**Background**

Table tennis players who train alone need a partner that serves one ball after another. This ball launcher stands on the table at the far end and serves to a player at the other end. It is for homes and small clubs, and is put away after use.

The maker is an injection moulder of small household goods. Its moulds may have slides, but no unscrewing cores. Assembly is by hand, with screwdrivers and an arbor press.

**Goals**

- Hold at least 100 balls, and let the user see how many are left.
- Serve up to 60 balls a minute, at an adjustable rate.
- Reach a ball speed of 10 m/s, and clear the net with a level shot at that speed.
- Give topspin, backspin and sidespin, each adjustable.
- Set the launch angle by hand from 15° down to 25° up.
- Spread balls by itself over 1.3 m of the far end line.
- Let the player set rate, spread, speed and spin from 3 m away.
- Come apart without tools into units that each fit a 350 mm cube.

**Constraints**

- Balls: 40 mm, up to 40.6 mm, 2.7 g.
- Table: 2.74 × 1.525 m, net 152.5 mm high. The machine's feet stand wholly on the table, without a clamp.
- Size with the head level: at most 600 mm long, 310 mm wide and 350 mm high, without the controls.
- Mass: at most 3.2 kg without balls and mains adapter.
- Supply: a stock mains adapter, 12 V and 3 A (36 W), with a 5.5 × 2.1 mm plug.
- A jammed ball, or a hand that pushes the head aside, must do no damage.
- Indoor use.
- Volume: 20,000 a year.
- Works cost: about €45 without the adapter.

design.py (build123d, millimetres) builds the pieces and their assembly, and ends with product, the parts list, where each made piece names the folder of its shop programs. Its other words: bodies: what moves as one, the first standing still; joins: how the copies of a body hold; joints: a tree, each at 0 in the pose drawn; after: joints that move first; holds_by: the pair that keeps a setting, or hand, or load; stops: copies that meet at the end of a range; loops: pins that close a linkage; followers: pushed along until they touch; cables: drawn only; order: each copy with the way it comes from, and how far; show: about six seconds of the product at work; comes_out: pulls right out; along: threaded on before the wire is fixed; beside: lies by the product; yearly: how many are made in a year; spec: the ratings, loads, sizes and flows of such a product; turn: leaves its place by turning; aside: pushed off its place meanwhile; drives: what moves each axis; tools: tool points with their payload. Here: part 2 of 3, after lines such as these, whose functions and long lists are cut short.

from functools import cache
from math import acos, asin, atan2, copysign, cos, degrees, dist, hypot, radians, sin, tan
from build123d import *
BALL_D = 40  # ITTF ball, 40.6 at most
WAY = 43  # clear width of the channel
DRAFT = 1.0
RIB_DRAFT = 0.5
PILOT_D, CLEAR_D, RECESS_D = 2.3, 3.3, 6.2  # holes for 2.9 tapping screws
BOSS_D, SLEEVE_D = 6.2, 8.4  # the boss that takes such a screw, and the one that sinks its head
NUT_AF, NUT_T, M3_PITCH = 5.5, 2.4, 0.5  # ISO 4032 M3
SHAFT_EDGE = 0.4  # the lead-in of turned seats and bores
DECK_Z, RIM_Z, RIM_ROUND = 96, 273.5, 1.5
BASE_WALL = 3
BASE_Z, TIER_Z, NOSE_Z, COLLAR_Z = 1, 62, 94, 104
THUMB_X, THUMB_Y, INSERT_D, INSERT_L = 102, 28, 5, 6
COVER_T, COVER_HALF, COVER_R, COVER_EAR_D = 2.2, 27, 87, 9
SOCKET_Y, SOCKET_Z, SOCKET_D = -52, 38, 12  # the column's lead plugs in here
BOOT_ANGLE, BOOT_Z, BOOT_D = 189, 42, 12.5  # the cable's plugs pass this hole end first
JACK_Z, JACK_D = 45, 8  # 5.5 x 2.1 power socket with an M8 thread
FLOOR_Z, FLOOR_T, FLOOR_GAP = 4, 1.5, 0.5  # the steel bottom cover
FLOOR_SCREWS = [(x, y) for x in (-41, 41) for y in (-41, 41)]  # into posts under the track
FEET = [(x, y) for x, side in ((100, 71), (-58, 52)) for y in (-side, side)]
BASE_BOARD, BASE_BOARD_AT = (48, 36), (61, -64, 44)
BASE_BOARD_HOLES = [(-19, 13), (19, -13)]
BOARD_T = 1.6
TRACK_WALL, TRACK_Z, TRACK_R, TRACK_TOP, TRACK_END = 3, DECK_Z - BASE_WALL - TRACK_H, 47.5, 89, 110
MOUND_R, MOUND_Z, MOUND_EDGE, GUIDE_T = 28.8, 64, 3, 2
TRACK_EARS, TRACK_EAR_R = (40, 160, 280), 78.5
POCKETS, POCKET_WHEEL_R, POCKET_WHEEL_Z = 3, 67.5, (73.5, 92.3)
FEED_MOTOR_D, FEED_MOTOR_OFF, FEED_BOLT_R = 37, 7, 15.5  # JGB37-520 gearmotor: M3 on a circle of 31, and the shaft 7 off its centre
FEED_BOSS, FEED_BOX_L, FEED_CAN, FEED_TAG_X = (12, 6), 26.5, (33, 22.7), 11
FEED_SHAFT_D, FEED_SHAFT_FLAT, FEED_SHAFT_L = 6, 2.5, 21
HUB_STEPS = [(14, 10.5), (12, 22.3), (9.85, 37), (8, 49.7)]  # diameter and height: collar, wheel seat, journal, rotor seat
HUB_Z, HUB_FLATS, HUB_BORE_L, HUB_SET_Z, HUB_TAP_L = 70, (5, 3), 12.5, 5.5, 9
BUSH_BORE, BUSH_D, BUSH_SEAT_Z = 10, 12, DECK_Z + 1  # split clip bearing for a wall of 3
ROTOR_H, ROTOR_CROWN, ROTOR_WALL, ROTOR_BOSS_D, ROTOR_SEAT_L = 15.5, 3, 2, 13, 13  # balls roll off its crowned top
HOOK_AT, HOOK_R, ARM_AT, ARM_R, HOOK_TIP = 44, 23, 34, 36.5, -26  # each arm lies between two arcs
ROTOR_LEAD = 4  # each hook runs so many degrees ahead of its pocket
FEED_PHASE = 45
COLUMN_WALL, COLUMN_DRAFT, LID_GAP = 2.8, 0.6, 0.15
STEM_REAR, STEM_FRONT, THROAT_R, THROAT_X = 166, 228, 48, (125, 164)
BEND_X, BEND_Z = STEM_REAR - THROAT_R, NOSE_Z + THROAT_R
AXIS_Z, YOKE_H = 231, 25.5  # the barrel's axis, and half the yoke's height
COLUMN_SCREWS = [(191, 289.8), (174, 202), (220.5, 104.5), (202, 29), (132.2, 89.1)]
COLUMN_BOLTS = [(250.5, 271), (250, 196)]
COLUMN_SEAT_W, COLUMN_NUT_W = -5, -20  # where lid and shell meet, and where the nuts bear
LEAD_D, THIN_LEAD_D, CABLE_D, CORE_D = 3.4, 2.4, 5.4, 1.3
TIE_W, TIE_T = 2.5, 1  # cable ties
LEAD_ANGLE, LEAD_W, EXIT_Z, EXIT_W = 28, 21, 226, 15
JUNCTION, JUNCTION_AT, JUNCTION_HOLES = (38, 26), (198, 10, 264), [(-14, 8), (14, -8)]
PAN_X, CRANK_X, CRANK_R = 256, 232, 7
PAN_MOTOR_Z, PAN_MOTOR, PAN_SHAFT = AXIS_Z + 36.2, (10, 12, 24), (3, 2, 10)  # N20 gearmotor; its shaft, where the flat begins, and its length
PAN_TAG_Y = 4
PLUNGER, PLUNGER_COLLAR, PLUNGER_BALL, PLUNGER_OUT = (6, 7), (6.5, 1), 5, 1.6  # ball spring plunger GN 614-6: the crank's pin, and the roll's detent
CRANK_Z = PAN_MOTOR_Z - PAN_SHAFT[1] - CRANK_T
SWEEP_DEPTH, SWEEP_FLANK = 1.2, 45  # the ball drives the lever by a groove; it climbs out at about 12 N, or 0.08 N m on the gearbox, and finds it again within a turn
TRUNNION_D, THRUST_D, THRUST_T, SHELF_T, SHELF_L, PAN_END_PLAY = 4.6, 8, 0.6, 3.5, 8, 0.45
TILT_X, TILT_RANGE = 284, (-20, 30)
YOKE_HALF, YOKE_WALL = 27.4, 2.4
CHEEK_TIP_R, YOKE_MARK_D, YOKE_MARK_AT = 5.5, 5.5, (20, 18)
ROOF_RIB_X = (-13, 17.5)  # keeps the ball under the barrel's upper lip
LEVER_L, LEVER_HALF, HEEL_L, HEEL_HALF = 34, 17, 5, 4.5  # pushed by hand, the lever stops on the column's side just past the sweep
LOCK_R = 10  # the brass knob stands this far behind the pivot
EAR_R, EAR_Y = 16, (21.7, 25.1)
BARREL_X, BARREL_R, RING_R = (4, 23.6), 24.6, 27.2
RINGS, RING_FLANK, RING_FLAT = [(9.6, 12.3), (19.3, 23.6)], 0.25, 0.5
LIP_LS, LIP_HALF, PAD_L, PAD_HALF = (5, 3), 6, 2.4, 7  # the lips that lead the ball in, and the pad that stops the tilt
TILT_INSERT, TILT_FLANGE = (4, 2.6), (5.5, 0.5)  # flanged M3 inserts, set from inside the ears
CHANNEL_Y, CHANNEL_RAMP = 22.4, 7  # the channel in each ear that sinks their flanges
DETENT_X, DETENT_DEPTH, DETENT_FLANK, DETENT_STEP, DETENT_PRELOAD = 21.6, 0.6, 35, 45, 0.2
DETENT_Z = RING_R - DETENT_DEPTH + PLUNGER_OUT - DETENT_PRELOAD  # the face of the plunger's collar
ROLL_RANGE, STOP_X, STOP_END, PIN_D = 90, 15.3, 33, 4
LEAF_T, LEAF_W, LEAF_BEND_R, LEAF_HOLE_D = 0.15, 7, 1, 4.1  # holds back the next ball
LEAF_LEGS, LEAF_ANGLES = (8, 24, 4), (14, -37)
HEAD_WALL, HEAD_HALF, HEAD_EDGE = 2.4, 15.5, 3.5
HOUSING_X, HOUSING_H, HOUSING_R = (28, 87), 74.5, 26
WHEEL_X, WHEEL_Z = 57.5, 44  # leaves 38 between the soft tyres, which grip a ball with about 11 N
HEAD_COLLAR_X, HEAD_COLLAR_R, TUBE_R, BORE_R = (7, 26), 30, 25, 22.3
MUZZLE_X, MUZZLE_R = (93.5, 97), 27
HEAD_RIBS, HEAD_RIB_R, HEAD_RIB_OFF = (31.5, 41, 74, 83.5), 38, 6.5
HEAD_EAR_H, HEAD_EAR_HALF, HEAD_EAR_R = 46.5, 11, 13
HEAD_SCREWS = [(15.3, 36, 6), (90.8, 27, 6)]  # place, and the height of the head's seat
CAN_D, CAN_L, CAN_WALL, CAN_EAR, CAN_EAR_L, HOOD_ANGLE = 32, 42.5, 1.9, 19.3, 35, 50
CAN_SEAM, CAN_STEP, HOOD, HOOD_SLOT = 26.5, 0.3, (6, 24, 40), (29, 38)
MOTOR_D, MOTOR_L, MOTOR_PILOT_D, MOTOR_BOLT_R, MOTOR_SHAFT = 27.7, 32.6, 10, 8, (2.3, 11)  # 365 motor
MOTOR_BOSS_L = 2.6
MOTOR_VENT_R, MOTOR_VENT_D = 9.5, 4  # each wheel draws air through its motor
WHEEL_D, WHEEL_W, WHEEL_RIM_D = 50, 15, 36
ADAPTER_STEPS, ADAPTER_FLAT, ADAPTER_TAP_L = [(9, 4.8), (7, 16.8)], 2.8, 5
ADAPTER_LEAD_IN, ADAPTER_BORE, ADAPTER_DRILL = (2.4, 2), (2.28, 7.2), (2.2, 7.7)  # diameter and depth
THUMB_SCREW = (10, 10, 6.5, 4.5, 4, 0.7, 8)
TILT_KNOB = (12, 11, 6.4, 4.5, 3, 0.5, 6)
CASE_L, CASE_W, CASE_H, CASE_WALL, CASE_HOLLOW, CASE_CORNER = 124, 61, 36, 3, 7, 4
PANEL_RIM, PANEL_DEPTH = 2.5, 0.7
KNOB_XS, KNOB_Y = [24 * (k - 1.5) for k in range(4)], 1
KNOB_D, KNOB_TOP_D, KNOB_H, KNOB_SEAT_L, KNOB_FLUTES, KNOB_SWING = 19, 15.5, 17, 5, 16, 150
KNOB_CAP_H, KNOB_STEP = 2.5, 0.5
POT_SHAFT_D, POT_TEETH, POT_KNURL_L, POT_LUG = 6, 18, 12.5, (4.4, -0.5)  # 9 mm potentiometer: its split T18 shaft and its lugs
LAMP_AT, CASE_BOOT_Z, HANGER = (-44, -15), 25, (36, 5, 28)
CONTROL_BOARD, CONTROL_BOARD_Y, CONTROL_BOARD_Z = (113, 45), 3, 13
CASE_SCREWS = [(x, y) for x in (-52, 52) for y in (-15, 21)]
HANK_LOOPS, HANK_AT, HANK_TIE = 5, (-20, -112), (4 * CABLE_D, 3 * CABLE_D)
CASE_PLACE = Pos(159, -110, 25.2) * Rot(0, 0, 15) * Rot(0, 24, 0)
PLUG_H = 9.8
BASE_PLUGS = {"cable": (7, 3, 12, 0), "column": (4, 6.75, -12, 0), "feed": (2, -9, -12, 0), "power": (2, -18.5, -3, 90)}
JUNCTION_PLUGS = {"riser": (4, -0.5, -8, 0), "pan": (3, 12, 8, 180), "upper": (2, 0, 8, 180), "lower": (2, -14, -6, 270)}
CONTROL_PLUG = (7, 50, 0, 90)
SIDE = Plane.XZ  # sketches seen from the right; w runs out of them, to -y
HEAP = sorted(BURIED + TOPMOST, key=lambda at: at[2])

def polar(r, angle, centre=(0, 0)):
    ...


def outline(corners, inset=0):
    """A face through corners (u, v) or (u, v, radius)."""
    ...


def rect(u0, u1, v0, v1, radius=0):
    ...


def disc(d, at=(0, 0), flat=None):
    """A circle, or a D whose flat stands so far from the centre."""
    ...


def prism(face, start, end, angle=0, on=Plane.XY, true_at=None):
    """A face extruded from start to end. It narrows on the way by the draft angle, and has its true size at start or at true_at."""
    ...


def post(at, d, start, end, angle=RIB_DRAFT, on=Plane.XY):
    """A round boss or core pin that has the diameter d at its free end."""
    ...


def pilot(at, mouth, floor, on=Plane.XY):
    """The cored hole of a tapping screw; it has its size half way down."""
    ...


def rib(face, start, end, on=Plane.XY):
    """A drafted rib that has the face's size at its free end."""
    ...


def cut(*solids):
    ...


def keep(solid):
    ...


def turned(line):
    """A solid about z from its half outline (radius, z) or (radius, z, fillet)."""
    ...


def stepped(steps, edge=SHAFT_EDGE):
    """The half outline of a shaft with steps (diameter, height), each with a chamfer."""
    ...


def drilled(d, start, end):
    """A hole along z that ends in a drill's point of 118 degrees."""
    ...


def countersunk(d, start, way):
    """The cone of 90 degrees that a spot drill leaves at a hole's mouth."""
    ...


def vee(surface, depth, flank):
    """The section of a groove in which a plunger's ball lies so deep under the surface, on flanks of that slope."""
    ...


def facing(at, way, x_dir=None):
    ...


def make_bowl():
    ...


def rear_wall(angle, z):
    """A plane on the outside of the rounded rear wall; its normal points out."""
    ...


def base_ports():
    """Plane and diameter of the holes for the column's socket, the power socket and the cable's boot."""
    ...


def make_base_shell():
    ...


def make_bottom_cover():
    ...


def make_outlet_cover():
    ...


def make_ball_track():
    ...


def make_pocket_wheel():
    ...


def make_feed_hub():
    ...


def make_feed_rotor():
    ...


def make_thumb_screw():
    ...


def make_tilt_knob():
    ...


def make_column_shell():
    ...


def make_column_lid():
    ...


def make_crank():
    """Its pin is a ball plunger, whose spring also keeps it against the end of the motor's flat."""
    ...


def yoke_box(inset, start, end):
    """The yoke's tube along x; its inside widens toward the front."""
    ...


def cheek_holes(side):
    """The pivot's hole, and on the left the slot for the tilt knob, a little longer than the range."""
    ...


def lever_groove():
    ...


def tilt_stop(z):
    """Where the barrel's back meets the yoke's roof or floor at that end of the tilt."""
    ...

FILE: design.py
def make_yoke():
    pivot, outer, inner = TILT_X - PAN_X, YOKE_H + 1, YOKE_H - YOKE_WALL
    side = [(-1, -outer), tilt_stop(-outer), tilt_stop(-inner), (pivot + CHEEK_TIP_R + 2.2, 0, 12), tilt_stop(inner), tilt_stop(outer), (-1, outer)]
    with BuildPart() as yoke:
        add(yoke_box(0, 0, 40))
        cut(yoke_box(YOKE_WALL, 40, YOKE_WALL))
        keep(prism(outline(side), -40, 40, on=SIDE))
        cut(post((0, 0), WAY + 1, -1, YOKE_WALL, 8, Plane.YZ))
        # Round marks in the corners of the back, where the ejectors bear
        cut(*[post((u * YOKE_MARK_AT[0], v * YOKE_MARK_AT[1]), YOKE_MARK_D, YOKE_WALL + 1, YOKE_WALL - 0.3, 5, Plane.YZ) for u in (-1, 1) for v in (-1, 1)])
        # The grooved lever and the two trunnions
        add(prism(rect(-LEVER_HALF, LEVER_HALF, YOKE_H - YOKE_WALL - 0.5, YOKE_H), 0, -LEVER_L, RIB_DRAFT, Plane.YZ))
        add(prism(rect(-HEEL_HALF, HEEL_HALF, -YOKE_H, -inner), 0, -HEEL_L, RIB_DRAFT, Plane.YZ))
        for way in (1, -1):
            add([post((0, 0), d, way * (YOKE_H - 1), way * (YOKE_H + THRUST_T + length), 0) for d, length in ((THRUST_D, 0), (TRUNNION_D, SHELF_T + 0.3))])
        # A rib under lever and roof leads the ball down through the window
        rear, front = ROOF_RIB_X
        ramp = outline([(rear, inner + 0.2), (YOKE_WALL, WAY / 2), (front, WAY / 2 + 0.15), (front, inner + 1), (rear, inner + 1)])
        plan = outline([(rear, -0.7), (YOKE_WALL, -0.85), (front, -0.7), (front, 0.7), (YOKE_WALL, 0.85), (rear, 0.7)])
        add(prism(ramp, -1, 1, on=SIDE) & prism(plan, 0, YOKE_H))
        cut(lever_groove())
        cut(*[prism(hole, -s * 20, -s * 30, on=SIDE) for s in (1, -1) for hole in cheek_holes(s)])
    return yoke.part


def barrel_bore():
    """The bore, the room between the ears, and the channel in each ear, which also keeps the ball spring from turning."""
    rear, half = -EAR_R - 4, LEAF_W / 2 + 0.1
    end = BARREL_X[0] + (CHANNEL_Y - 21) / tan(radians(CHANNEL_RAMP))
    channel = [(rear, -CHANNEL_Y), (BARREL_X[0], -CHANNEL_Y), (end, -21), (end, 21), (BARREL_X[0], CHANNEL_Y), (rear, CHANNEL_Y)]
    with BuildPart() as bore:
        add(post((0, 0), WAY, BARREL_X[0] - 1, BARREL_X[1], on=Plane.YZ))
        add(prism(rect(-EAR_Y[0], EAR_Y[0], -30, 30), rear, BARREL_X[0], RIB_DRAFT, Plane.YZ, true_at=BARREL_X[0]))
        add(prism(outline(channel), -half, half))
    return bore.solid()


def detent_grooves():
    notch = prism(vee(RING_R, DETENT_DEPTH, DETENT_FLANK), RINGS[1][0], BARREL_X[1], on=Plane.YZ)
    return [Rot(angle, 0, 0) * notch for angle in range(-ROLL_RANGE, ROLL_RANGE + 1, DETENT_STEP)]


def make_barrel():
    ((a, b), (c, d)), back, bore = RINGS, BARREL_X[0], WAY / 2
    ear = [(BARREL_X[0] + 2.6, -11), (BARREL_X[0] + 2.6, 11), (-EAR_R, EAR_R - 2, 11), (-EAR_R, 2 - EAR_R, 11)]
    with BuildPart() as barrel:
        add(Plane.YZ * turned([(0, BARREL_X[0]), (BARREL_R, BARREL_X[0]), (BARREL_R, a), (RING_R, a + RING_FLANK), (RING_R, b - RING_FLANK), (BARREL_R, b),
                               (BARREL_R, c), (RING_R, c + RING_FLANK), (RING_R, d), (0, d)]))
        for way in (1, -1):
            add(prism(outline(ear), way * 18, way * EAR_Y[1], DRAFT, SIDE))
            # A lug on each side meets the stop pin at the end of the roll
            add(prism(rect(b - 1, c + 1, PIN_D / 2, PIN_D / 2 + 2.5), way * 23, way * (RING_R - 0.5), on=SIDE))
            # A flat under the rings keeps the gate's scar off the head's bore
            cut(prism(rect(a - 1, d + 1, -RING_R - 2, RING_FLAT - RING_R), way * 10, 0, DRAFT, SIDE, true_at=0))
        cut(barrel_bore(), *detent_grooves())
        # Two lips lead the ball into the tilted bore, and a pad on top meets the yoke's roof
        for way, length in zip((-1, 1), LIP_LS):
            lip = Plane.YZ * turned([(bore + 0.2, back + 0.5), (bore + 0.3, back - length), (bore + 1.3, back - length), (bore + 1.55, back + 0.5)])
            add(lip & prism(rect(-LIP_HALF, LIP_HALF, 0, way * RING_R), back + 1, back - length - 1, 2, Plane.YZ))
        pad = Plane.YZ * turned([(BARREL_R - 1, back), (RING_R, back), (RING_R, back + PAD_L - RING_FLANK), (BARREL_R - 1, back + PAD_L)])
        add(pad & prism(rect(back - 1, a, -PAD_HALF, PAD_HALF), 0, RING_R + 1))
        cut(post((0, 0), TILT_INSERT[0], -30, 30, 0, SIDE), post((-LOCK_R, 0), TILT_INSERT[0], -30, 0, 0, SIDE))
    return barrel.part


def make_ball_spring():
    """A gate that stands free until a ball bends it 2 to 3.5 mm aside, with 0.15 to 0.3 N. Its foot lies on z = 0, with the hole at the origin."""
    with BuildPart() as spring:
        with BuildSketch(SIDE):
            with BuildLine():
                corners, heading = [(-LEAF_LEGS[0] / 2, LEAF_T / 2)], 0
                for leg, angle in zip(LEAF_LEGS, (0, *LEAF_ANGLES)):
                    heading += angle
                    corners.append(polar(leg, heading, corners[-1]))
                FilletPolyline(*corners, radius=LEAF_BEND_R + LEAF_T / 2)
            trace(line_width=LEAF_T)
        extrude(amount=LEAF_W / 2, both=True)
        Hole(LEAF_HOLE_D / 2, 1)
    return spring.part


# Head

def half_ring(x0, x1, r, angle=0.6):
    """Half a disc about the barrel on the right side, with drafted ends."""
    with BuildPart() as ring:
        add(post((0, 0), 2 * r, x0 - 2, x1 + 2, 0, Plane.YZ))
        keep(prism(rect(x0, x1, -50, 50), -2, 50, angle, SIDE, true_at=0))
    return ring.solid()


def housing(inset):
    """The cover of both wheels, without the ear behind it."""
    with BuildPart() as body:
        plan = rect(HOUSING_X[0] + inset, HOUSING_X[1] - inset, inset - HOUSING_H, HOUSING_H - inset, HOUSING_R - inset)
        add(prism(plan, -2, HEAD_HALF - inset, 1.5, SIDE, true_at=0))
        fillet(body.edges().group_by(Axis.Y)[0], HEAD_EDGE - inset)
    return body.solid()


def head_ear(inset, end):
    x, h = HEAD_COLLAR_X[0] + 0.5 + inset, HEAD_EAR_H - inset
    with BuildPart() as ear:
        add(prism(outline([(end, -h), (end, h), (x, h, HEAD_EAR_R - inset), (x, -h, HEAD_EAR_R - inset)]), -2, HEAD_EAR_HALF - inset, DRAFT, SIDE, true_at=0))
        if not inset:
            fillet(ear.edges().group_by(Axis.Y)[0], 1.5)
    return ear.solid()


def head_rooms():
    """The wheels' room, the hollow ears and lugs, the bearing of the barrel and the bore."""
    with BuildPart() as ears:
        add(head_ear(HEAD_WALL, HOUSING_X[0] + 5))
        cut(prism(rect(0, HEAD_COLLAR_X[1] + 0.2, 0.4 - HEAD_COLLAR_R, HEAD_COLLAR_R - 0.4), HEAD_HALF, -3, RIB_DRAFT, SIDE, true_at=0))
    x, z, seat = HEAD_SCREWS[1]
    lugs = prism(rect(HOUSING_X[1] - 4, x - 3, -z - 2.3, z + 2.3), -2, seat - 1.8, DRAFT, SIDE, true_at=0)
    return [housing(HEAD_WALL), *ears.solids(), lugs, half_ring(RINGS[0][0] - 0.35, RINGS[1][1] + 0.35, RING_R + 0.2, 0.5),
            post((0, 0), 2 * BARREL_R + 0.6, HEAD_COLLAR_X[0] - 4, RINGS[0][1], 0, Plane.YZ), post((0, 0), 2 * BORE_R, RINGS[1][0], MUZZLE_X[1] + 4, 0, Plane.YZ)]


def make_head_shell():
    """The right shell; turned half a turn about the barrel, it is the left one."""
    motor, pocket, end = (WHEEL_X, -WHEEL_Z), PLUNGER[0] / 2 + 0.05, DETENT_Z + PLUNGER[1]
    (rear_x, rear_z, rear_seat), (front, front_z, _) = HEAD_SCREWS
    with BuildPart() as shell:
        add([housing(0), head_ear(0, HOUSING_X[0] + 10)])
        add([half_ring(*HEAD_COLLAR_X, HEAD_COLLAR_R), half_ring(HEAD_COLLAR_X[1] - 2, MUZZLE_X[0] + 1, TUBE_R), half_ring(*MUZZLE_X, MUZZLE_R)])
        for x in HEAD_RIBS:
            with BuildPart(mode=Mode.PRIVATE) as fin:
                add(post((HEAD_RIB_OFF, 0), 2 * HEAD_RIB_R, x - 2, x + 2, 0, Plane.YZ))
                keep(prism(rect(x - 1, x + 1, -50, 50), HEAD_HALF - 2, 40, DRAFT, SIDE))
            add(fin.part)
        for way in (1, -1):
            lug = outline([(HOUSING_X[1] - 2, way * (front_z - 4.6)), (front + 4.4, way * (front_z - 4.6)), (front + 4.4, way * (front_z + 4.6), 4.2), (HOUSING_X[1] - 2, way * (front_z + 4.6))])
            add(prism(lug, -2, HEAD_HALF + 0.5, DRAFT, SIDE, true_at=0))
        cut(*head_rooms())
        for way in (1, -1):
            # Screw boss, detent pocket and stop pin's seat in each ear
            add([post((rear_x, way * rear_z), d, HEAD_EAR_HALF - 1.6, w, on=SIDE) for d, w in ((BOSS_D - 0.2, -1), (SLEEVE_D, rear_seat - 1.2))])
            span = sorted((way * (RING_R + 1), way * (end + 1)))
            add([rib(rect(x, x + 1.3, *span), HEAD_EAR_HALF - 1.6, -1, SIDE) for x in (DETENT_X - pocket - 1.4, DETENT_X + pocket + 0.1)])
            add(rib(rect(DETENT_X - pocket - 1, DETENT_X + pocket + 1, *sorted((way * end, way * (end + 1.4)))), HEAD_EAR_HALF - 1.6, 0, SIDE))
            add(rib(rect(DETENT_X - pocket - 1, DETENT_X + pocket + 1, *sorted((way * (end - 3), way * (end - 1.7)))), HEAD_EAR_HALF - 1.6, pocket, SIDE))
            add(rib(rect(STOP_X - 1.2, STOP_X + 1.2, *sorted((way * (RING_R + 1), way * (STOP_END + 1)))), HEAD_EAR_HALF - 1.6, -1, SIDE))
            cut(post((DETENT_X, 0), 2 * pocket, way * RING_R, way * (HEAD_COLLAR_R + 1), 0), post((STOP_X, 0), PIN_D + 0.06, way * RING_R, way * STOP_END, 0))
            cut(post((DETENT_X, 0), PLUNGER_COLLAR[0] + 0.2, way * (RING_R - 0.5), way * (DETENT_Z + PLUNGER_COLLAR[1]), 0))
        split(bisect_by=SIDE)
        # Screws pass through the upper holes and bite into the lower ones of the other shell
        for x, z, seat in HEAD_SCREWS:
            cut(post((x, z), CLEAR_D - 0.1, seat + 1, -1, on=SIDE), post((x, z), RECESS_D - 0.3, 25, seat, on=SIDE))
            cut(pilot((x, -z), 0, seat + 0.5, SIDE), post((x, -z), RECESS_D - 1.4, 25, seat, on=SIDE))
        holes = [(motor, MOTOR_PILOT_D + 0.15)] + [(polar(MOTOR_BOLT_R, a, motor), 2.9) for a in (90, 270)] + [(polar(CAN_EAR, a, motor), CLEAR_D) for a in (0, 180)]
        holes += [(polar(MOTOR_VENT_R, a, motor), MOTOR_VENT_D) for a in (0, 180)]
        cut(*[post(at, d, HEAD_HALF - 3, HEAD_HALF + 1, 0, SIDE) for at, d in holes])
    return shell.part


def can_hood():
    return prism(rect(-HOOD[0] / 2, HOOD[0] / 2, *HOOD[1:]), CAN_D / 2 - CAN_WALL, CAN_D / 2 + 2.5, 2, Plane.YZ)


def hood_slot():
    return prism(rect(-THIN_LEAD_D / 2 - 0.15, THIN_LEAD_D / 2 + 0.15, *HOOD_SLOT, 1), CAN_D, MOTOR_D / 2 - 1, DRAFT, Plane.YZ, true_at=MOTOR_D / 2)


def make_motor_can():
    """It stands on z = 0, with the lead's hood on +x."""
    ears = (-HOOD_ANGLE, 180 - HOOD_ANGLE)
    with BuildPart() as can:
        add([post((0, 0), CAN_D, 0, CAN_SEAM, DRAFT), prism(disc(CAN_D - 2 * CAN_STEP), CAN_SEAM, CAN_L, DRAFT)])
        fillet(can.edges().group_by(Axis.Z)[-1], 1.2)
        for angle in ears:
            add(prism(Rot(0, 0, angle) * outline([(CAN_D / 2 - 1.5, -3), (CAN_EAR + 3.2, -3, 2.9), (CAN_EAR + 3.2, 3, 2.9), (CAN_D / 2 - 1.5, 3)]), 0, CAN_EAR_L, RIB_DRAFT))
        add(can_hood())
        cut(post((0, 0), MOTOR_D + 0.4, 0, CAN_L - CAN_WALL))
        for at in (polar(CAN_EAR, a) for a in ears):
            cut(pilot(at, 0, 10), post(at, 2.8, CAN_EAR_L, 11.5))
        cut(hood_slot())
    return can.part


def make_wheel_hub():
    """A dished disc about z; the adapter enters from +z."""
    r, half, (d, length), seat = WHEEL_RIM_D / 2, WHEEL_W / 2, ADAPTER_STEPS[1], ADAPTER_STEPS[0][1]
    floor = half - (length - seat) - 0.3
    line = [(1.7, floor - 2), (5.4, floor - 2), (8, -1), (r - 2.2, -1), (r - 2, -half), (r - 0.15, -half), (r, -1), (r + 1, -1), (r + 1, 1), (r, 1), (r - 0.15, half), (r - 2, half),
            (r - 2.2, 1), (5.7, 1), (5.5, half), (1.7, half)]
    with BuildPart() as hub:
        add(turned(line))
        cut(prism(disc(d + 0.04, flat=ADAPTER_FLAT + 0.04), half, floor, RIB_DRAFT, true_at=floor))
    return hub.part


def make_tyre():
    r, half = WHEEL_RIM_D / 2, WHEEL_W / 2
    with BuildPart() as tyre:
        add(turned([(r - 0.15, -half), (WHEEL_D / 2, -half, 1), (WHEEL_D / 2, half, 1), (r - 0.15, half), (r, 1), (r + 1, 1), (r + 1, -1), (r, -1)]))
    return tyre.part


def make_shaft_adapter():
    """The motor's shaft is pressed in until its tip meets the floor of the bore."""
    (_, seat), (_, top) = ADAPTER_STEPS
    with BuildPart() as adapter:
        add(turned(stepped(ADAPTER_STEPS)))
        cut(prism(rect(ADAPTER_FLAT, 10, -10, 10), seat, top))
        cut(*[drilled(d, 0, depth) for d, depth in (ADAPTER_LEAD_IN, ADAPTER_DRILL)], post((0, 0), ADAPTER_BORE[0], 0, ADAPTER_BORE[1], 0))
        cut(drilled(2.5, top, top - ADAPTER_TAP_L - 1), post((0, 0), 3, top, top - ADAPTER_TAP_L, 0))
        cut(countersunk(ADAPTER_LEAD_IN[0] + 2 * SHAFT_EDGE, 0, 1), countersunk(3.4, top, -1))
    return adapter.part


# Control box

def case_plan(inset=0):
    x, y = CASE_L / 2, CASE_W / 2
    with BuildSketch() as plan:
        with BuildLine():
            Polyline((x, -y), (x, y), (-x, y), (-x, -y))
            ThreePointArc((-x, -y), (0, CASE_HOLLOW - y), (x, -y))
        make_face()
        if inset:
            offset(amount=-inset, kind=Kind.INTERSECTION)
        fillet(plan.vertices(), max(CASE_CORNER - inset, 1))
    return plan.face()


def case_room(wall):
    return prism(case_plan(wall), -1, CASE_H - PANEL_DEPTH - wall, DRAFT, true_at=0)


def case_port():
    return Plane((-CASE_L / 2 + CASE_BOOT_Z * tan(radians(DRAFT)), -5, CASE_BOOT_Z), x_dir=(0, -1, 0), z_dir=(-1, 0, 0))


def make_control_case():
    panel, board = CASE_H - PANEL_DEPTH, CONTROL_BOARD_Z + BOARD_T
    length, out, height = HANGER
    with BuildPart() as case:
        add(prism(case_plan(), 0, CASE_H, DRAFT))
        fillet(case.edges().group_by(Axis.Z)[-1], 1.2)
        # The hanger is a loop on the straight side
        add(prism(rect(-length / 2, length / 2, CASE_W / 2 - 2, CASE_W / 2 + out, 1.5), 0, height, DRAFT))
        cut(prism(rect(2 - length / 2, length / 2 - 2, CASE_W / 2, CASE_W / 2 + out - 2.8), height, 0, RIB_DRAFT, true_at=0))
        cut(case_room(CASE_WALL), prism(case_plan(PANEL_RIM + 0.6), panel, CASE_H))
        for at in CASE_SCREWS:
            add(post(at, BOSS_D, panel - 1, board))
            cut(pilot(at, board, panel - CASE_WALL))
        cut(*[post((x, KNOB_Y), POT_SHAFT_D + 1, board, CASE_H, 0) for x in KNOB_XS], post(LAMP_AT, 3.2, board + 10, CASE_H, 0))
        # Ticks of the four scales
        with BuildSketch(Plane.XY.offset(panel)):
            with Locations(*[(x, KNOB_Y) for x in KNOB_XS]):
                with PolarLocations(KNOB_D / 2 + 1.3, 7, 90 - KNOB_SWING, 2 * KNOB_SWING, endpoint=True):
                    Rectangle(1.6, 1)
        extrude(amount=-0.3, mode=Mode.SUBTRACT)
        cut(post((0, 0), BOOT_D, -CASE_WALL - 1, 1, 0, case_port()))
    return case.part


def make_control_floor():
    with BuildPart() as floor:
        add(prism(case_plan(CASE_WALL + 0.4), 0, CASE_WALL, DRAFT))
        for at in CASE_SCREWS:
            add(post(at, SLEEVE_D + 1, 1, CONTROL_BOARD_Z))
            cut(post(at, RECESS_D, 0, CONTROL_BOARD_Z - 2.5), post(at, CLEAR_D, 0, CONTROL_BOARD_Z, 0))
        # Two ribs bear the board between the knobs
        add([rib(rect(x - 0.7, x + 0.7, -14, 22), 1, CONTROL_BOARD_Z) for x in (-24, 24)])
    return floor.part


def splines(d):
    return outline([polar(d / 2 - 0.3 * (k % 2), 180 * k / POT_TEETH) for k in range(2 * POT_TEETH)])


def make_knob():
    """Its pointer looks along +x."""
    skirt = 2
    lean = degrees(atan2(KNOB_D - KNOB_TOP_D, 2 * KNOB_H))
    with BuildPart() as knob:
        add([prism(disc(KNOB_D), 0, skirt, DRAFT), prism(disc(KNOB_D - 0.3), skirt, KNOB_H - KNOB_CAP_H, lean)])
        add(prism(disc(KNOB_TOP_D - 2 * KNOB_STEP), KNOB_H - KNOB_CAP_H, KNOB_H, lean, true_at=KNOB_H))
        fillet(knob.edges().group_by(Axis.Z)[-1], 0.8)
        flute = Solid.make_cylinder(1.3, KNOB_H, Plane((KNOB_D / 2 + 0.7, 0, skirt + 0.5), z_dir=(-sin(radians(lean)), 0, cos(radians(lean)))))
        cut(*[Rot(0, 0, (k + 0.5) * 360 / KNOB_FLUTES) * flute for k in range(KNOB_FLUTES)])
        cut(prism(disc(KNOB_D - 4.4), 0, KNOB_H - 2, lean))
        # Drafted splines lead the split shaft into the seat that grips it
        add(post((0, 0), POT_SHAFT_D + 3, KNOB_H - 1, skirt + 1))
        cut(rib(splines(POT_SHAFT_D), 0, KNOB_H - 2 - KNOB_SEAT_L))
        cut(prism(splines(POT_SHAFT_D - 0.08), 0, KNOB_H - 2))
        cut(prism(rect(2, KNOB_TOP_D / 2 - 1.8, -0.5, 0.5), KNOB_H - 0.4, KNOB_H))
    return knob.part


# Boards

def bare_board(size, holes, lugs=()):
    with BuildPart() as board:
        with BuildSketch():
            RectangleRounded(*size, 2)
            with Locations(*holes):
                Circle(1.6, mode=Mode.SUBTRACT)
            for at in lugs:
                add(disc(2, at), mode=Mode.SUBTRACT)
        extrude(amount=BOARD_T)
    return board.part


def make_base_board():
    return bare_board(BASE_BOARD, BASE_BOARD_HOLES)


def make_junction_board():
    return bare_board(JUNCTION, JUNCTION_HOLES)


def make_control_board():
    lugs = [(x + way * POT_LUG[0], KNOB_Y - CONTROL_BOARD_Y + POT_LUG[1]) for x in KNOB_XS for way in (-1, 1)]
    return bare_board(CONTROL_BOARD, [(x, y - CONTROL_BOARD_Y) for x, y in CASE_SCREWS], lugs)


# Bought parts

def pan_screw(d, length, head_d, head_h, point):
    tip = d * (0.1 if point > 1 else 0.38)
    return turned([(0, -length), (tip, -length), (d / 2, point - length), (d / 2, 0), (head_d / 2, 0), (head_d / 2, 0.5 * head_h), (0.32 * head_d, head_h), (0, head_h)])


def recessed(screw, size, top):
    with BuildPart() as part:
        add(screw)
        cut(*[Rot(0, 0, a) * prism(rect(-size / 2, size / 2, -0.3, 0.3), top - 1.2, top) for a in (0, 90)])
    return part.part


def tapping_screw(length):
    return recessed(pan_screw(2.9, length, 5.5, 2.4, 2.3), 3, 2.4)


def machine_screw(d, length):
    head_d, head_h = {2.5: (5, 2.1), 3: (5.6, 2.4)}[d]
    return recessed(pan_screw(d, length, head_d, head_h, 0.35), d, head_h)


def nut(d, across, height):
    with BuildPart() as part:
        with BuildSketch():
            RegularPolygon(across / 2, 6, major_radius=False)
            Circle(d / 2, mode=Mode.SUBTRACT)
        extrude(amount=height)
    return part.part


def dowel(d, length):
    return turned([(0, 0), (0.4 * d, 0), (d / 2, d / 10), (d / 2, length - d / 10), (0.4 * d, length), (0, length)])


def shaft(d, flat, start, flat_from, end):
    with BuildPart() as part:
        add(post((0, 0), d, start, end, 0))
        cut(prism(rect(flat, d, -d, d), flat_from, end))
    return part.part


FEED_BOLTS = [polar(FEED_BOLT_R, a, (0, -FEED_MOTOR_OFF)) for a in (60, 180, 300)]
WHEEL_BOLTS = [polar(MOTOR_BOLT_R, a) for a in (0, 180)]


def feed_motor():
    """Its shaft stands on the z axis, off the centre of the gearbox."""
    r, can, end = FEED_MOTOR_D / 2, FEED_CAN[0] / 2, -FEED_BOX_L - FEED_CAN[1]
    with BuildPart() as case:
        add(Pos(0, -FEED_MOTOR_OFF) * turned([(0, 0), (r, 0), (r, -FEED_BOX_L), (can, -FEED_BOX_L), (can, end), (5, end), (5, end - 2), (0, end - 2)]))
        add(post((0, 0), FEED_BOSS[0], 0, FEED_BOSS[1], 0))
        add([prism(rect(x - 0.25, x + 0.25, -FEED_MOTOR_OFF - 1.5, 1.5 - FEED_MOTOR_OFF), end, end - 4) for x in (-FEED_TAG_X, FEED_TAG_X)])
        cut(post((0, 0), FEED_SHAFT_D, -8, FEED_BOSS[1], 0), *[post(at, 3, 0, -5, 0) for at in FEED_BOLTS])
    return case.part


def wheel_motor():
    """Its shaft shows at the rear bearing too, where the press's anvil bears on it."""
    r, pilot, bore, end = MOTOR_D / 2, MOTOR_PILOT_D / 2, MOTOR_SHAFT[0] / 2 + 0.02, -MOTOR_L - MOTOR_BOSS_L
    with BuildPart() as case:
        add(turned([(bore, end), (bore, MOTOR_BOSS_L), (pilot, MOTOR_BOSS_L), (pilot, 0), (r, 0, 1), (r, -MOTOR_L), (pilot, -MOTOR_L), (pilot, end)]))
        cut(*[post(at, 2.5, 0, -5, 0) for at in WHEEL_BOLTS])
    return case.part


def wheel_motor_shaft():
    r, tip, end = MOTOR_SHAFT[0] / 2, MOTOR_SHAFT[1], -MOTOR_L - MOTOR_BOSS_L - 0.5
    return turned([(0, end), (r, end), (r, tip - 0.7), (r - 0.25, tip), (0, tip)])

def pan_motor():
    deep, wide, tall = PAN_MOTOR
    with BuildPart() as case:
        add(prism(rect(-deep / 2, deep / 2, -wide / 2, wide / 2), 0, -9))
        add(prism((disc(wide) & rect(-deep / 2, deep / 2, -wide, wide)).face(), -9, -tall))
        add([post((0, 0), 4, 0, 0.7, 0), post((0, 0), 5, -tall, -tall - 1.2, 0)])
        add([prism(rect(-0.75, 0.75, y - 0.15, y + 0.15), -tall, -tall - 1.8) for y in (-PAN_TAG_Y, PAN_TAG_Y)])
        cut(post((0, 0), PAN_SHAFT[0] + 0.04, -5, 1, 0))
    return case.part


def plunger():
    """Its collar's face lies on z = 0, and its ball looks down."""
    # Its spring and the rolled lip that keeps the ball are left out
    (d, length), (collar, t), bore = PLUNGER, PLUNGER_COLLAR, PLUNGER_BALL / 2 + 0.03
    return turned([(bore, 0), (collar / 2, 0), (collar / 2, t), (d / 2, t), (d / 2, length - 0.4), (d / 2 - 0.3, length), (0, length), (0, length - 0.5), (bore, length - 0.5)])


def flanged_insert():
    """Its flange bears on z = 0, and its knurled body stands above."""
    (d, length), (flange, t) = TILT_INSERT, TILT_FLANGE
    return turned([(1.5, -t), (flange / 2, -t), (flange / 2, 0), (d / 2, 0), (d / 2, length), (1.5, length)])


def potentiometer(size, height):
    with BuildPart() as body:
        add(prism(rect(-size / 2, size / 2, -size / 2, size / 2, size / 5), 0, height))
        add(post((0, 0), 8, height, height + 4, 0))
        cut(post((0, 0), POT_SHAFT_D + 0.06, 3, height + 4, 0))
    return body.part


def split_shaft(top):
    """A potentiometer's knurled shaft; its two halves spring against the knob."""
    with BuildPart() as part:
        add([post((0, 0), POT_SHAFT_D, 3.1, top - POT_KNURL_L, 0), prism(splines(POT_SHAFT_D), top - POT_KNURL_L, top)])
        cut(prism(rect(-POT_SHAFT_D, POT_SHAFT_D, -0.5, 0.5), top - 0.75 * POT_KNURL_L, top))
    return part.part


def clip_bearing():
    """Its slit lets the small flange through the hole; the large one lies on z = 0."""
    # The slit runs askew, and is drawn straight
    bore, r, under = BUSH_BORE / 2, BUSH_D / 2, -BASE_WALL - 0.2
    with BuildPart() as bush:
        add(turned([(bore, under - 0.8), (r - 0.1, under - 0.8), (r + 0.4, under), (r, under), (r, 0), (r + 1.5, 0), (r + 1.5, 0.8), (bore, 0.8)]))
        cut(prism(rect(0, BUSH_D, -1.3, 1.3), under - 1, 1))
    return bush.part


def cable_tie(d, leads=1):
    """Drawn tight round leads that lie side by side along x; its head looks along +y."""
    loop = lambda r: rect(-r - (leads - 1) * d / 2, r + (leads - 1) * d / 2, -r, r, r - 0.05)
    with BuildPart() as tie:
        add([prism(loop(d / 2 + TIE_T), 0, TIE_W), prism(rect(-2.2, 2.2, d / 2 + TIE_T / 2, d / 2 + 4), 0, TIE_W)])
        cut(prism(loop(d / 2), 0, TIE_W))
    return tie.part


def hank_tie():
    """It stands on the table, round the hank of the control cable."""
    loop = lambda t: rect(-HANK_TIE[0] / 2 - t, HANK_TIE[0] / 2 + t, TIE_T - t, HANK_TIE[1] + TIE_T + t, CABLE_D / 2 + t)
    with BuildPart() as tie:
        add([prism(loop(TIE_T), 0, TIE_W, on=Plane.YZ), prism(rect(-2.2, 2.2, HANK_TIE[1] + TIE_T, HANK_TIE[1] + 5), 0, TIE_W, on=Plane.YZ)])
        cut(prism(loop(0), 0, TIE_W, on=Plane.YZ))
    return tie.part


def xh_header(pins):
    half = 1.25 * (pins - 1) + 2.45
    with BuildPart() as header:
        add(prism(rect(-half, half, -2.9, 2.9), 0, 7))
        cut(prism(rect(0.8 - half, half - 0.8, -2.1, 2.1), 2, 7), prism(rect(-0.7, 0.7, -3, 0), 3, 7))
    return header.part


def xh_plug(pins):
    half = 1.25 * (pins - 1) + 1.6
    with BuildPart() as plug:
        add([prism(rect(-half, half, -2.05, 2.05), 2, PLUG_H), prism(rect(-0.6, 0.6, -2.8, 0), 3.2, PLUG_H)])
    return plug.part


def boot():
    """A ribbed strain relief; its groove snaps into a wall of 3 that lies under z = 0."""
    bore, neck = CABLE_D / 2, BOOT_D / 2
    line = [(bore, -6), (neck - 0.3, -6), (neck + 0.6, -3.2), (neck, -3.2), (neck, 0.1), (neck + 1, 0.1), (neck + 1, 1.6), (6, 3)]
    for k in range(5):
        z, r = 3 + 3.6 * k, 5.8 - 0.4 * k
        line += [(r - 1.1, z), (r - 1.1, z + 1.4), (r, z + 1.4), (r, z + 3.6)]
    return turned(line + [(bore, line[-1][1])])


def panel_socket(d, flange_d, length, bore_d, depth):
    return turned([(0, -length), (d / 2 - 0.75, -length), (d / 2 - 0.75, -8), (d / 2, -8), (d / 2, 0), (flange_d / 2, 0), (flange_d / 2, 2), (bore_d / 2, 2), (bore_d / 2, -depth), (0, -depth)])


def column_plug():
    return turned([(0, -5.9), (4.5, -5.9), (4.5, 2), (7, 2), (7, 15, 3), (4, 21), (3.2, 27), (0, 27)])


def lamp():
    """An LED of 3 mm on its spacer."""
    top = CASE_H - CONTROL_BOARD_Z - BOARD_T + 0.6
    return turned([(0, 0), (2, 0), (2, top - 5.5), (1.5, top - 5.5), (1.5, top, 1.4), (0, top)])


# Places

HEAD = Pos(TILT_X, 0, AXIS_Z)
SIDES = [HEAD, HEAD * Rot(180, 0, 0)]  # right, with the lower wheel; left, with the upper
RIGHT, LEFT, UP, DOWN, AHEAD = (0, -1, 0), (0, 1, 0), (0, 0, 1), (0, 0, -1), (1, 0, 0)
FEED = Rot(0, 0, FEED_PHASE) * Pos(0, 0, HUB_Z)
FEED_FACE_Z = MOUND_Z - TRACK_WALL
ROTOR = FEED * Pos(0, 0, HUB_STEPS[2][1])
BASE_BOARD_PLACE = Pos(BASE_BOARD_AT) * Rot(180, 0, 0)
JUNCTION_PLACE = facing(JUNCTION_AT, RIGHT, AHEAD)
CONTROL_BOARD_PLACE = CASE_PLACE * Pos(0, CONTROL_BOARD_Y, CONTROL_BOARD_Z)
POTS = [CASE_PLACE * Pos(x, KNOB_Y, CONTROL_BOARD_Z + BOARD_T) for x in KNOB_XS]
KNOB_LIFT = CASE_H - CONTROL_BOARD_Z - BOARD_T
PAN_MOTOR_PLACE = facing((CRANK_X, 0, PAN_MOTOR_Z), DOWN, AHEAD)
PLUNGERS = [Pos(CRANK_X - CRANK_R, 0, CRANK_Z - PLUNGER_COLLAR[1]), HEAD * Pos(DETENT_X, 0, DETENT_Z)]
PLUNGER_BALLS = [Pos(CRANK_X - CRANK_R, 0, AXIS_Z + YOKE_H - SWEEP_DEPTH + PLUNGER_BALL / 2), HEAD * Pos(DETENT_X, 0, RING_R - DETENT_DEPTH + PLUNGER_BALL / 2)]
TILT_INSERTS = [facing((0, LEAF_T - CHANNEL_Y, 0), RIGHT), *[facing((x, CHANNEL_Y, 0), LEFT) for x in (0, -LOCK_R)]]  # the first clamps the ball spring's foot
MOTOR_PLACE = facing((WHEEL_X, -HEAD_HALF, -WHEEL_Z), LEFT, UP)
CAN_PLACE = facing((WHEEL_X, -HEAD_HALF, -WHEEL_Z), RIGHT, (-cos(radians(HOOD_ANGLE)), 0, -sin(radians(HOOD_ANGLE))))
WHEEL_PLACE = facing((WHEEL_X, 0, -WHEEL_Z), RIGHT, AHEAD)
WHEEL_SCREW_Y = ADAPTER_STEPS[1][1] - ADAPTER_STEPS[0][1] - WHEEL_W / 2 + 2.3
CHEEK_Y = YOKE_HALF - (TILT_X - PAN_X - LOCK_R / 2) * tan(radians(RIB_DRAFT))
SOCKET, JACK = [plane.location * Rot(-DRAFT, 0, 0) for plane, _ in base_ports()[:2]]
BASE_BOOT = rear_wall(BOOT_ANGLE, BOOT_Z).location
CASE_BOOT = CASE_PLACE * case_port().location
THROAT_TIE = facing((BEND_X, -LEAD_W, BEND_Z), (sin(radians(LEAD_ANGLE)), 0, -cos(radians(LEAD_ANGLE))), LEFT) * Rot(0, 0, -90) * Pos(0, 0, THROAT_R + COLUMN_WALL + 0.8)
EXIT_TIE = facing((STEM_REAR + COLUMN_WALL + 0.3, -EXIT_W, EXIT_Z), AHEAD, DOWN)
CAN_TIE = CAN_PLACE * facing((MOTOR_D / 2 - 1, 0, HOOD_SLOT[1] - 2.2), (-1, 0, 0), UP)


def plug_place(board, x, y, turn):
    return board * Pos(x, y, BOARD_T) * Rot(0, 0, turn)


BOARDS = [(BASE_BOARD_PLACE, BASE_PLUGS), (JUNCTION_PLACE, JUNCTION_PLUGS), (CONTROL_BOARD_PLACE, {"control": CONTROL_PLUG})]
PLUGS = {name: plug_place(board, *plug[1:]) for board, plugs in BOARDS for name, plug in plugs.items()}

if __name__ == "__main__":
    short, long = tapping_screw(9.5), tapping_screw(13)
    m3x6, m3x8, m3x20, m25x5 = machine_screw(3, 6), machine_screw(3, 8), machine_screw(3, 20), machine_screw(2.5, 5)
    m3_nut, ball, strain_relief, foot = nut(3, NUT_AF, NUT_T), Solid.make_sphere(BALL_D / 2), boot(), turned([(0, 0), (8, 0), (6.7, -FLOOR_Z), (0, -FLOOR_Z)])
    insert = turned([(2, 0), (INSERT_D / 2, 0), (INSERT_D / 2, -INSERT_L), (2, -INSERT_L)])
    head_shell, can, hub, tyre, adapter, motor = make_head_shell(), make_motor_can(), make_wheel_hub(), make_tyre(), make_shaft_adapter(), wheel_motor()
    motor_shaft, pot_shaft = wheel_motor_shaft(), split_shaft(KNOB_LIFT + KNOB_H - 2)
    ball_plunger, plunger_ball, tilt_insert = plunger(), Solid.make_sphere(PLUNGER_BALL / 2), flanged_insert()
    knob, thumb_screw, pot = make_knob(), make_thumb_screw(), potentiometer(11, 7)
    (header_7, plug_7), (header_4, plug_4), (header_3, plug_3), (header_2, plug_2) = [(xh_header(pins), xh_plug(pins)) for pins in (7, 4, 3, 2)]
    assembly = Compound(children=[
        Location() * make_base_shell(),  # Base shell-1
        Pos(0, 0, FLOOR_Z) * make_bottom_cover(),  # Bottom cover-1
        Location() * make_ball_track(),  # Ball track-1
        Location() * make_bowl(),  # Bowl-1
        Pos(0, 0, NOSE_Z - COVER_T) * make_outlet_cover(),  # Outlet cover-1
        *[Pos(THUMB_X, y, NOSE_Z - COVER_T) * insert for y in (-THUMB_Y, THUMB_Y)],  # Insert
        *[Pos(THUMB_X, y, NOSE_Z) * thumb_screw for y in (-THUMB_Y, THUMB_Y)],  # Thumb screw
        *[Pos(*at, FLOOR_Z) * foot for at in FEET],  # Foot
        *[facing((*at, FLOOR_Z), DOWN) * short for at in FLOOR_SCREWS],  # Bottom screw
        *[facing((*polar(TRACK_EAR_R, a), TRACK_TOP - TRACK_WALL), DOWN) * short for a in TRACK_EARS],  # Track screw
        Pos(0, 0, FEED_FACE_Z) * feed_motor(),  # Feed motor-1
        Rot(0, 0, FEED_PHASE) * Pos(0, 0, FEED_FACE_Z) * shaft(FEED_SHAFT_D - 0.04, FEED_SHAFT_FLAT, -7.9, FEED_SHAFT_L - 12, FEED_SHAFT_L),  # Feed motor shaft-1
        *[Pos(*at, MOUND_Z) * m3x6 for at in FEED_BOLTS],  # Feed motor screw
        FEED * make_feed_hub(),  # Feed hub-1
        FEED * facing((FEED_SHAFT_FLAT + 4, 0, HUB_SET_Z), AHEAD) * turned([(0, -4), (1.15, -4), (1.5, -3.6), (1.5, 0), (0.8, 0), (0.8, -1.5), (0, -1.5)]),  # Set screw-1
        FEED * Pos(0, 0, POCKET_WHEEL_Z[0] - HUB_Z) * make_pocket_wheel(),  # Pocket wheel-1
        Pos(0, 0, BUSH_SEAT_Z) * clip_bearing(),  # Rotor bush-1
        ROTOR * make_feed_rotor(),  # Feed rotor-1
        ROTOR * Pos(0, 0, ROTOR_H) * m3x8,  # Rotor screw-1
        BASE_BOARD_PLACE * make_base_board(),  # Base board-1
        *[BASE_BOARD_PLACE * Pos(*at, BOARD_T) * short for at in BASE_BOARD_HOLES],  # Base board screw
        *[PLUGS[name] * header_7 for name in ("cable", "control")],  # Cable header
        *[PLUGS[name] * plug_7 for name in ("cable", "control")],  # Cable plug
        *[PLUGS[name] * header_4 for name in ("column", "riser")],  # Four-pin header
        *[PLUGS[name] * plug_4 for name in ("column", "riser")],  # Four-pin plug
        PLUGS["pan"] * header_3,  # Three-pin header-1
        PLUGS["pan"] * plug_3,  # Three-pin plug-1
        *[PLUGS[name] * header_2 for name in ("feed", "power", "upper", "lower")],  # Two-pin header
        *[PLUGS[name] * plug_2 for name in ("feed", "power", "upper", "lower")],  # Two-pin plug
        SOCKET * panel_socket(SOCKET_D, 15, 13, 9.1, 6),  # Column socket-1
        SOCKET * Pos(0, 0, -BASE_WALL - 2) * nut(SOCKET_D, 15, 2),  # Socket nut-1
        SOCKET * column_plug(),  # Column plug-1
        JACK * panel_socket(JACK_D, 10, 13, 5.7, 7),  # Power socket-1
        JACK * Pos(0, 0, -BASE_WALL - 2.02) * nut(JACK_D, 10, 2),  # Power socket nut-1
        *[place * strain_relief for place in (BASE_BOOT, CASE_BOOT)],  # Strain relief
        Location() * make_column_shell(),  # Column shell-1
        Location() * make_column_lid(),  # Column lid-1
        *[facing((x, -COLUMN_SEAT_W - 2, z), RIGHT) * long for x, z in COLUMN_SCREWS],  # Column screw
        *[facing((x, -COLUMN_SEAT_W - 2, z), RIGHT) * m3x20 for x, z in COLUMN_BOLTS],  # Column bolt
        *[facing((x, -COLUMN_NUT_W, z), LEFT, AHEAD) * m3_nut for x, z in COLUMN_BOLTS],  # Column nut
        JUNCTION_PLACE * make_junction_board(),  # Junction board-1
        *[JUNCTION_PLACE * Pos(*at, BOARD_T) * short for at in JUNCTION_HOLES],  # Junction screw
        PAN_MOTOR_PLACE * pan_motor(),  # Pan motor-1
        PAN_MOTOR_PLACE * shaft(PAN_SHAFT[0], 1, -4.9, *PAN_SHAFT[1:]),  # Pan motor shaft-1
        Pos(CRANK_X, 0, CRANK_Z) * make_crank(),  # Crank-1
        *[place * ball_plunger for place in PLUNGERS],  # Plunger
        *[place * plunger_ball for place in PLUNGER_BALLS],  # Plunger ball
        THROAT_TIE * cable_tie(LEAD_D),  # Column tie-1
        EXIT_TIE * cable_tie(THIN_LEAD_D, 2),  # Pair tie-1
        Pos(PAN_X, 0, AXIS_Z) * make_yoke(),  # Yoke-1
        HEAD * make_barrel(),  # Barrel-1
        HEAD * facing((0, -CHANNEL_Y, 0), LEFT, AHEAD) * make_ball_spring(),  # Ball spring-1
        *[HEAD * place * tilt_insert for place in TILT_INSERTS],  # Tilt insert
        *[side * facing((0, -CHEEK_Y, 0), RIGHT) * m3x6 for side in SIDES],  # Pivot screw
        HEAD * facing((-LOCK_R, CHEEK_Y + 0.05, 0), LEFT) * make_tilt_knob(),  # Tilt knob-1
        *[side * head_shell for side in SIDES],  # Head shell
        *[side * facing((x, -seat, z), RIGHT) * long for side in SIDES for x, z, seat in HEAD_SCREWS],  # Head screw
        HEAD * Pos(STOP_X, 0, -STOP_END) * dowel(PIN_D, 8),  # Stop pin-1
        *[side * MOTOR_PLACE * motor for side in SIDES],  # Wheel motor
        *[side * MOTOR_PLACE * motor_shaft for side in SIDES],  # Wheel motor shaft
        *[side * MOTOR_PLACE * Pos(*at, HEAD_WALL) * m25x5 for side in SIDES for at in WHEEL_BOLTS],  # Wheel motor screw
        *[side * CAN_TIE * cable_tie(THIN_LEAD_D) for side in SIDES],  # Motor tie
        *[side * CAN_PLACE * can for side in SIDES],  # Motor can
        *[side * facing((WHEEL_X + x, HEAD_WALL - HEAD_HALF, -WHEEL_Z), LEFT) * short for side in SIDES for x in (-CAN_EAR, CAN_EAR)],  # Can screw
        *[side * facing((WHEEL_X, -WHEEL_W / 2 - ADAPTER_STEPS[0][1], -WHEEL_Z), LEFT, AHEAD) * adapter for side in SIDES],  # Shaft adapter
        *[side * WHEEL_PLACE * hub for side in SIDES],  # Wheel hub
        *[side * WHEEL_PLACE * tyre for side in SIDES],  # Tyre
        *[side * facing((WHEEL_X, WHEEL_SCREW_Y, -WHEEL_Z), LEFT) * m3x6 for side in SIDES],  # Wheel screw
        Pos(HANK_AT[0] - TIE_W / 2, HANK_AT[1]) * hank_tie(),  # Hank tie-1
        CASE_PLACE * make_control_case(),  # Control case-1
        CASE_PLACE * make_control_floor(),  # Control floor-1
        CONTROL_BOARD_PLACE * make_control_board(),  # Control board-1
        *[CASE_PLACE * facing((*at, CONTROL_BOARD_Z - 2.5), DOWN) * long for at in CASE_SCREWS],  # Control screw
        POTS[0] * potentiometer(13, 12),  # Switch potentiometer-1
        POTS[0] * Rot(0, 0, 90) * pot_shaft,  # Switch shaft-1
        *[place * pot for place in POTS[1:]],  # Potentiometer
        *[place * Rot(0, 0, 90) * pot_shaft for place in POTS[1:]],  # Potentiometer shaft
        *[place * Pos(0, 0, KNOB_LIFT) * Rot(0, 0, 90) * knob for place in POTS],  # Knob
        CASE_PLACE * Pos(*LAMP_AT, CONTROL_BOARD_Z + BOARD_T) * lamp(),  # Power lamp-1
        *[Pos(at) * ball for at in [*HEAP, (*polar(HOOK_AT - 2, FEED_PHASE + ROTOR_LEAD - 123), DECK_Z + BALL_D / 2)]],  # Ball
    ])


# The product

def spot(place, x=0, y=0, z=0):
    return [round(v, 2) for v in (place * Pos(x, y, z)).position]


def heading(place, x=0, y=0, z=1):
    return [round(v, 4) for v in (place * Pos(x, y, z)).position - place.position]


def copies(name, count, first=1):
    return [f"{name}-{k}" for k in range(first, first + count)]


def lead(d, start, points, end, on_head=0):
    """A cable from start to end, each a point and its direction, through points on a smooth line; the last ones may move with the head."""
    line = [Vector(p) for p in (start[0], *points, end[0])]
    ways = [start[1], *[[round(v, 3) for v in ((c - b).normalized() + (b - a).normalized()).normalized()] for a, b, c in zip(line, line[1:], line[2:])], end[1]]
    held = ["frame"] * (len(line) - on_head) + ["head"] * on_head
    return {"d": d, "finish": "black rubber", "through": [[body, list(p), list(way)] for body, p, way in zip(held, line, ways)]}


def hank():
    """The spare length of the control cable, coiled beside the base; in the tie its strands lie four abreast."""
    points = []
    for k in range(HANK_LOOPS):
        z, shift = CABLE_D / 2 + 5.6 * k, 5 * (-1) ** k
        out, back = [(HANK_AT[0], HANK_AT[1] + (column + k % 2) * CABLE_D, TIE_T + (k // 2 + 0.5) * CABLE_D) for column in (-1.5, 0.5)]
        points += [out, (60, -126 + shift, z), (118 - 5 * k, -137 + shift, z), (140 - 7 * k, -118 + shift, z), (118 - 5 * k, -99 + shift / 2, z + 1),
                   (50, -103 + shift / 2, z + 2), back, (-98 + 4 * k, -78 + shift, z + 4), (-126 + 4 * k, -96 + shift, z + 5), (-102 + 4 * k, -120 + shift, z + 5.5)]
    return points


def into(place, z):
    return spot(place, z=z), heading(place, z=-1)


def out_of(place, z):
    return spot(place, z=z), heading(place)


def wheel_lead(side, plug, exit_z, inside, loop):
    """From the junction board out of the column's back, round a free loop and into the can's hood."""
    can, tie = side * CAN_PLACE, side * CAN_TIE
    way = [*inside, *[(x, -EXIT_W, exit_z) for x in (STEM_REAR + 9, STEM_REAR + 3, STEM_REAR - 3)], *loop,
           spot(can, CAN_D / 2 + 11, 0, MOTOR_L - 3), *[spot(tie, z=z) for z in (-6.5, -1, TIE_W + 1)]]
    return lead(THIN_LEAD_D, out_of(PLUGS[plug], PLUG_H), way, (spot(can, MOTOR_PILOT_D / 2, 0, MOTOR_L + 2.4), heading(can, -1, 0, 0)), 5)


def throat(angle, r, y):
    x, z = polar(r, angle - 90, (BEND_X, BEND_Z))
    return round(x, 1), y, round(z, 1)


def made(folder, material, finish, **more):
    return {"folder": folder, "material": material, "finish": finish, **more}


def unit(name, material, finish, grams, **more):
    return {"bought": name, "material": material, "finish": finish, "grams": grams, **more}


def thread(male, d, pitch, start, end, at=(0, 0)):
    return {"male": male, "d": d, "pitch": pitch, "from": [*at, start], "to": [*at, end]}


def put(names, way, travel=40):
    return {"put": [names] if isinstance(names, str) else names, "from": list(way), "travel": travel}


def tied(name):
    return {"put": [name], "in_place": "tied"}


def half_head(k, inward):
    """One shell with its motor, can and wheel. The adapter is pressed onto the bare motor, with an anvil under the shaft's rear end."""
    outward = [-v for v in inward]
    return {"group": f"half {k}", "steps": [
        {"put": [f"Head shell-{k}"]}, {"group": f"motor {k}", "steps": [{"put": [f"Wheel motor-{k}", f"Wheel motor shaft-{k}"]}, put(f"Shaft adapter-{k}", inward)]},
        put(f"@motor {k}", outward, 60), put(copies("Wheel motor screw", 2, 2 * k - 1), inward), tied(f"Motor tie-{k}"),
        put(f"Motor can-{k}", outward, 60), put(copies("Can screw", 2, 2 * k - 1), inward),
        {"group": f"wheel {k}", "steps": [{"put": [f"Wheel hub-{k}"]}, put(f"Tyre-{k}", inward)]}, put(f"@wheel {k}", inward), put(f"Wheel screw-{k}", inward)]}


BLACK, CLEAR = "#161616 plastic", "clear"
FEED_MOTOR = "JGB37-520 DC motor with 270:1 spur gearbox and offset shaft, 37 mm, 12 V 0.4 A, 23 rpm, 0.6 N m, with suppression capacitor"
PAN_GEARMOTOR = "N20 DC motor with 298:1 gearbox, 12 V 0.15 A, 30 rpm, 0.12 N m"
WHEEL_MOTOR = "365 brushed DC motor 12 V 1.2 A, 15000 rpm, with sintered bearings, vented ends and suppression capacitor"
BALL_PLUNGER = "ball spring plunger GN 614-6, smooth, 6 x 7, ball 5, spring 6 to 11.5 N"
POT, SWITCH_POT = "potentiometer 10k linear, 6 mm knurled split shaft", "potentiometer 10k linear with switch 16 V 3 A, 6 mm knurled split shaft"
CASE_UP, CASE_DOWN = heading(CASE_PLACE), heading(CASE_PLACE, z=-1)
KNOB_NAMES = ["feed knob", "sweep knob", "topspin knob", "backspin knob"]
POT_PAIRS = [("Switch potentiometer-1", "Switch shaft-1")] + list(zip(copies("Potentiometer", 3), copies("Potentiometer shaft", 3)))
BALLS = copies("Ball", len(HEAP) + 1)

product = {
    "name": "Table tennis ball launcher robot",
    "yearly": 20000,
    "pieces": {
        "Bowl": made("bowl", "PC", "#9a8b6c smoked translucent plastic"),
        "Base shell": made("base_shell", "ABS", BLACK),
        "Bottom cover": made("bottom_cover", "galvanised steel DX51D", "zinc steel"),
        "Ball track": made("ball_track", "ABS", BLACK),
        "Outlet cover": made("outlet_cover", "ABS", BLACK),
        "Pocket wheel": made("pocket_wheel", "ABS", BLACK),
        "Feed hub": made("feed_hub", "brass C360", "brass", threads=[thread(False, 3, 0.5, HUB_STEPS[3][1], HUB_STEPS[3][1] - HUB_TAP_L),
                                                                    {"male": False, "d": 3, "pitch": 0.5, "from": [7, 0, HUB_SET_Z], "to": [3, 0, HUB_SET_Z]}]),
        "Feed rotor": made("feed_rotor", "PC", CLEAR),
        "Thumb screw": made("thumb_screw", "brass C360", "nickel", threads=[thread(True, *THUMB_SCREW[4:6], -1.4, -THUMB_SCREW[6])]),
        "Column shell": made("column_shell", "ABS", BLACK),
        "Column lid": made("column_lid", "ABS", BLACK),
        "Crank": made("crank", "acetal (POM)", "white plastic"),
        "Yoke": made("yoke", "PC", CLEAR),
        "Barrel": made("barrel", "PC", CLEAR),
        "Ball spring": made("ball_spring", "stainless spring steel 301", "stainless steel", flexible=True),
        "Tilt knob": made("tilt_knob", "brass C360", "brass", threads=[thread(True, *TILT_KNOB[4:6], -1, -TILT_KNOB[6])]),
        "Head shell": made("head_shell", "ABS", BLACK),
        "Motor can": made("motor_can", "ABS", BLACK),
        "Shaft adapter": made("shaft_adapter", "brass C360", "brass"),
        "Wheel hub": made("wheel_hub", "ABS", "#e0601c plastic"),
        # TPE of 40 Shore A, in a grade that bonds to the hub
        "Tyre": made("tyre", "TPE", "#e0601c rubber"),
        "Control case": made("control_case", "ABS", BLACK),
        "Control floor": made("control_floor", "ABS", BLACK),
        "Knob": made("knob", "ABS", BLACK),
        "Control board": made("control_board", "FR4", "green"),
        "Base board": made("base_board", "FR4", "green"),
        "Junction board": made("junction_board", "FR4", "green"),
        "Feed motor": unit(FEED_MOTOR, "steel", "zinc steel", 190, threads=[thread(False, 3, 0.5, 0, -5, at) for at in FEED_BOLTS]),
        "Feed motor shaft": unit(FEED_MOTOR, "steel", "steel", 5),
        "Pan motor": unit(PAN_GEARMOTOR, "steel", "zinc steel", 10),
        "Pan motor shaft": unit(PAN_GEARMOTOR, "steel", "steel", 1),
        "Wheel motor": unit(WHEEL_MOTOR, "steel", "zinc steel", 60, threads=[thread(False, 2.5, 0.45, 0, -5, at) for at in WHEEL_BOLTS]),
        "Wheel motor shaft": unit(WHEEL_MOTOR, "steel", "steel", 1.4),
        "Potentiometer": unit(POT, "steel", "zinc steel", 4),
        "Potentiometer shaft": unit(POT, "aluminium", "aluminium", 2),
        "Switch potentiometer": unit(SWITCH_POT, "steel", "zinc steel", 8),
        "Switch shaft": unit(SWITCH_POT, "aluminium", "aluminium", 2),
        "Power lamp": unit("LED 3 mm red on a spacer", "acrylic", "#701010 plastic", 0.4),
        **{f"{name} {part}": unit(f"JST XH {pins}-pin header and plug, 3 A", "PA6", "white plastic", 0.15 * pins) for name, pins in (("Cable", 7), ("Four-pin", 4), ("Three-pin", 3), ("Two-pin", 2)) for part in ("header", "plug")},
        "Column socket": unit("4-pin keyed panel socket and plug M12, 5 A", "PA6", BLACK, 6, threads=[thread(True, SOCKET_D, 1, 0, -8)]),
        "Column plug": unit("4-pin keyed panel socket and plug M12, 5 A", "PVC", BLACK, 9),
        "Socket nut": unit("panel nut M12x1", "brass", "nickel", 1.5, threads=[thread(False, SOCKET_D, 1, 0, 2)]),
        "Power socket": {"bought": "JACK 5.5x2.1"},
        "Power socket nut": unit("panel nut M8x1", "brass", "nickel", 0.6, threads=[thread(False, JACK_D, 1, 0, 2)]),
        "Strain relief": unit("snap-in strain relief boot, moulded on the control cable", "TPE", "black rubber", 2),
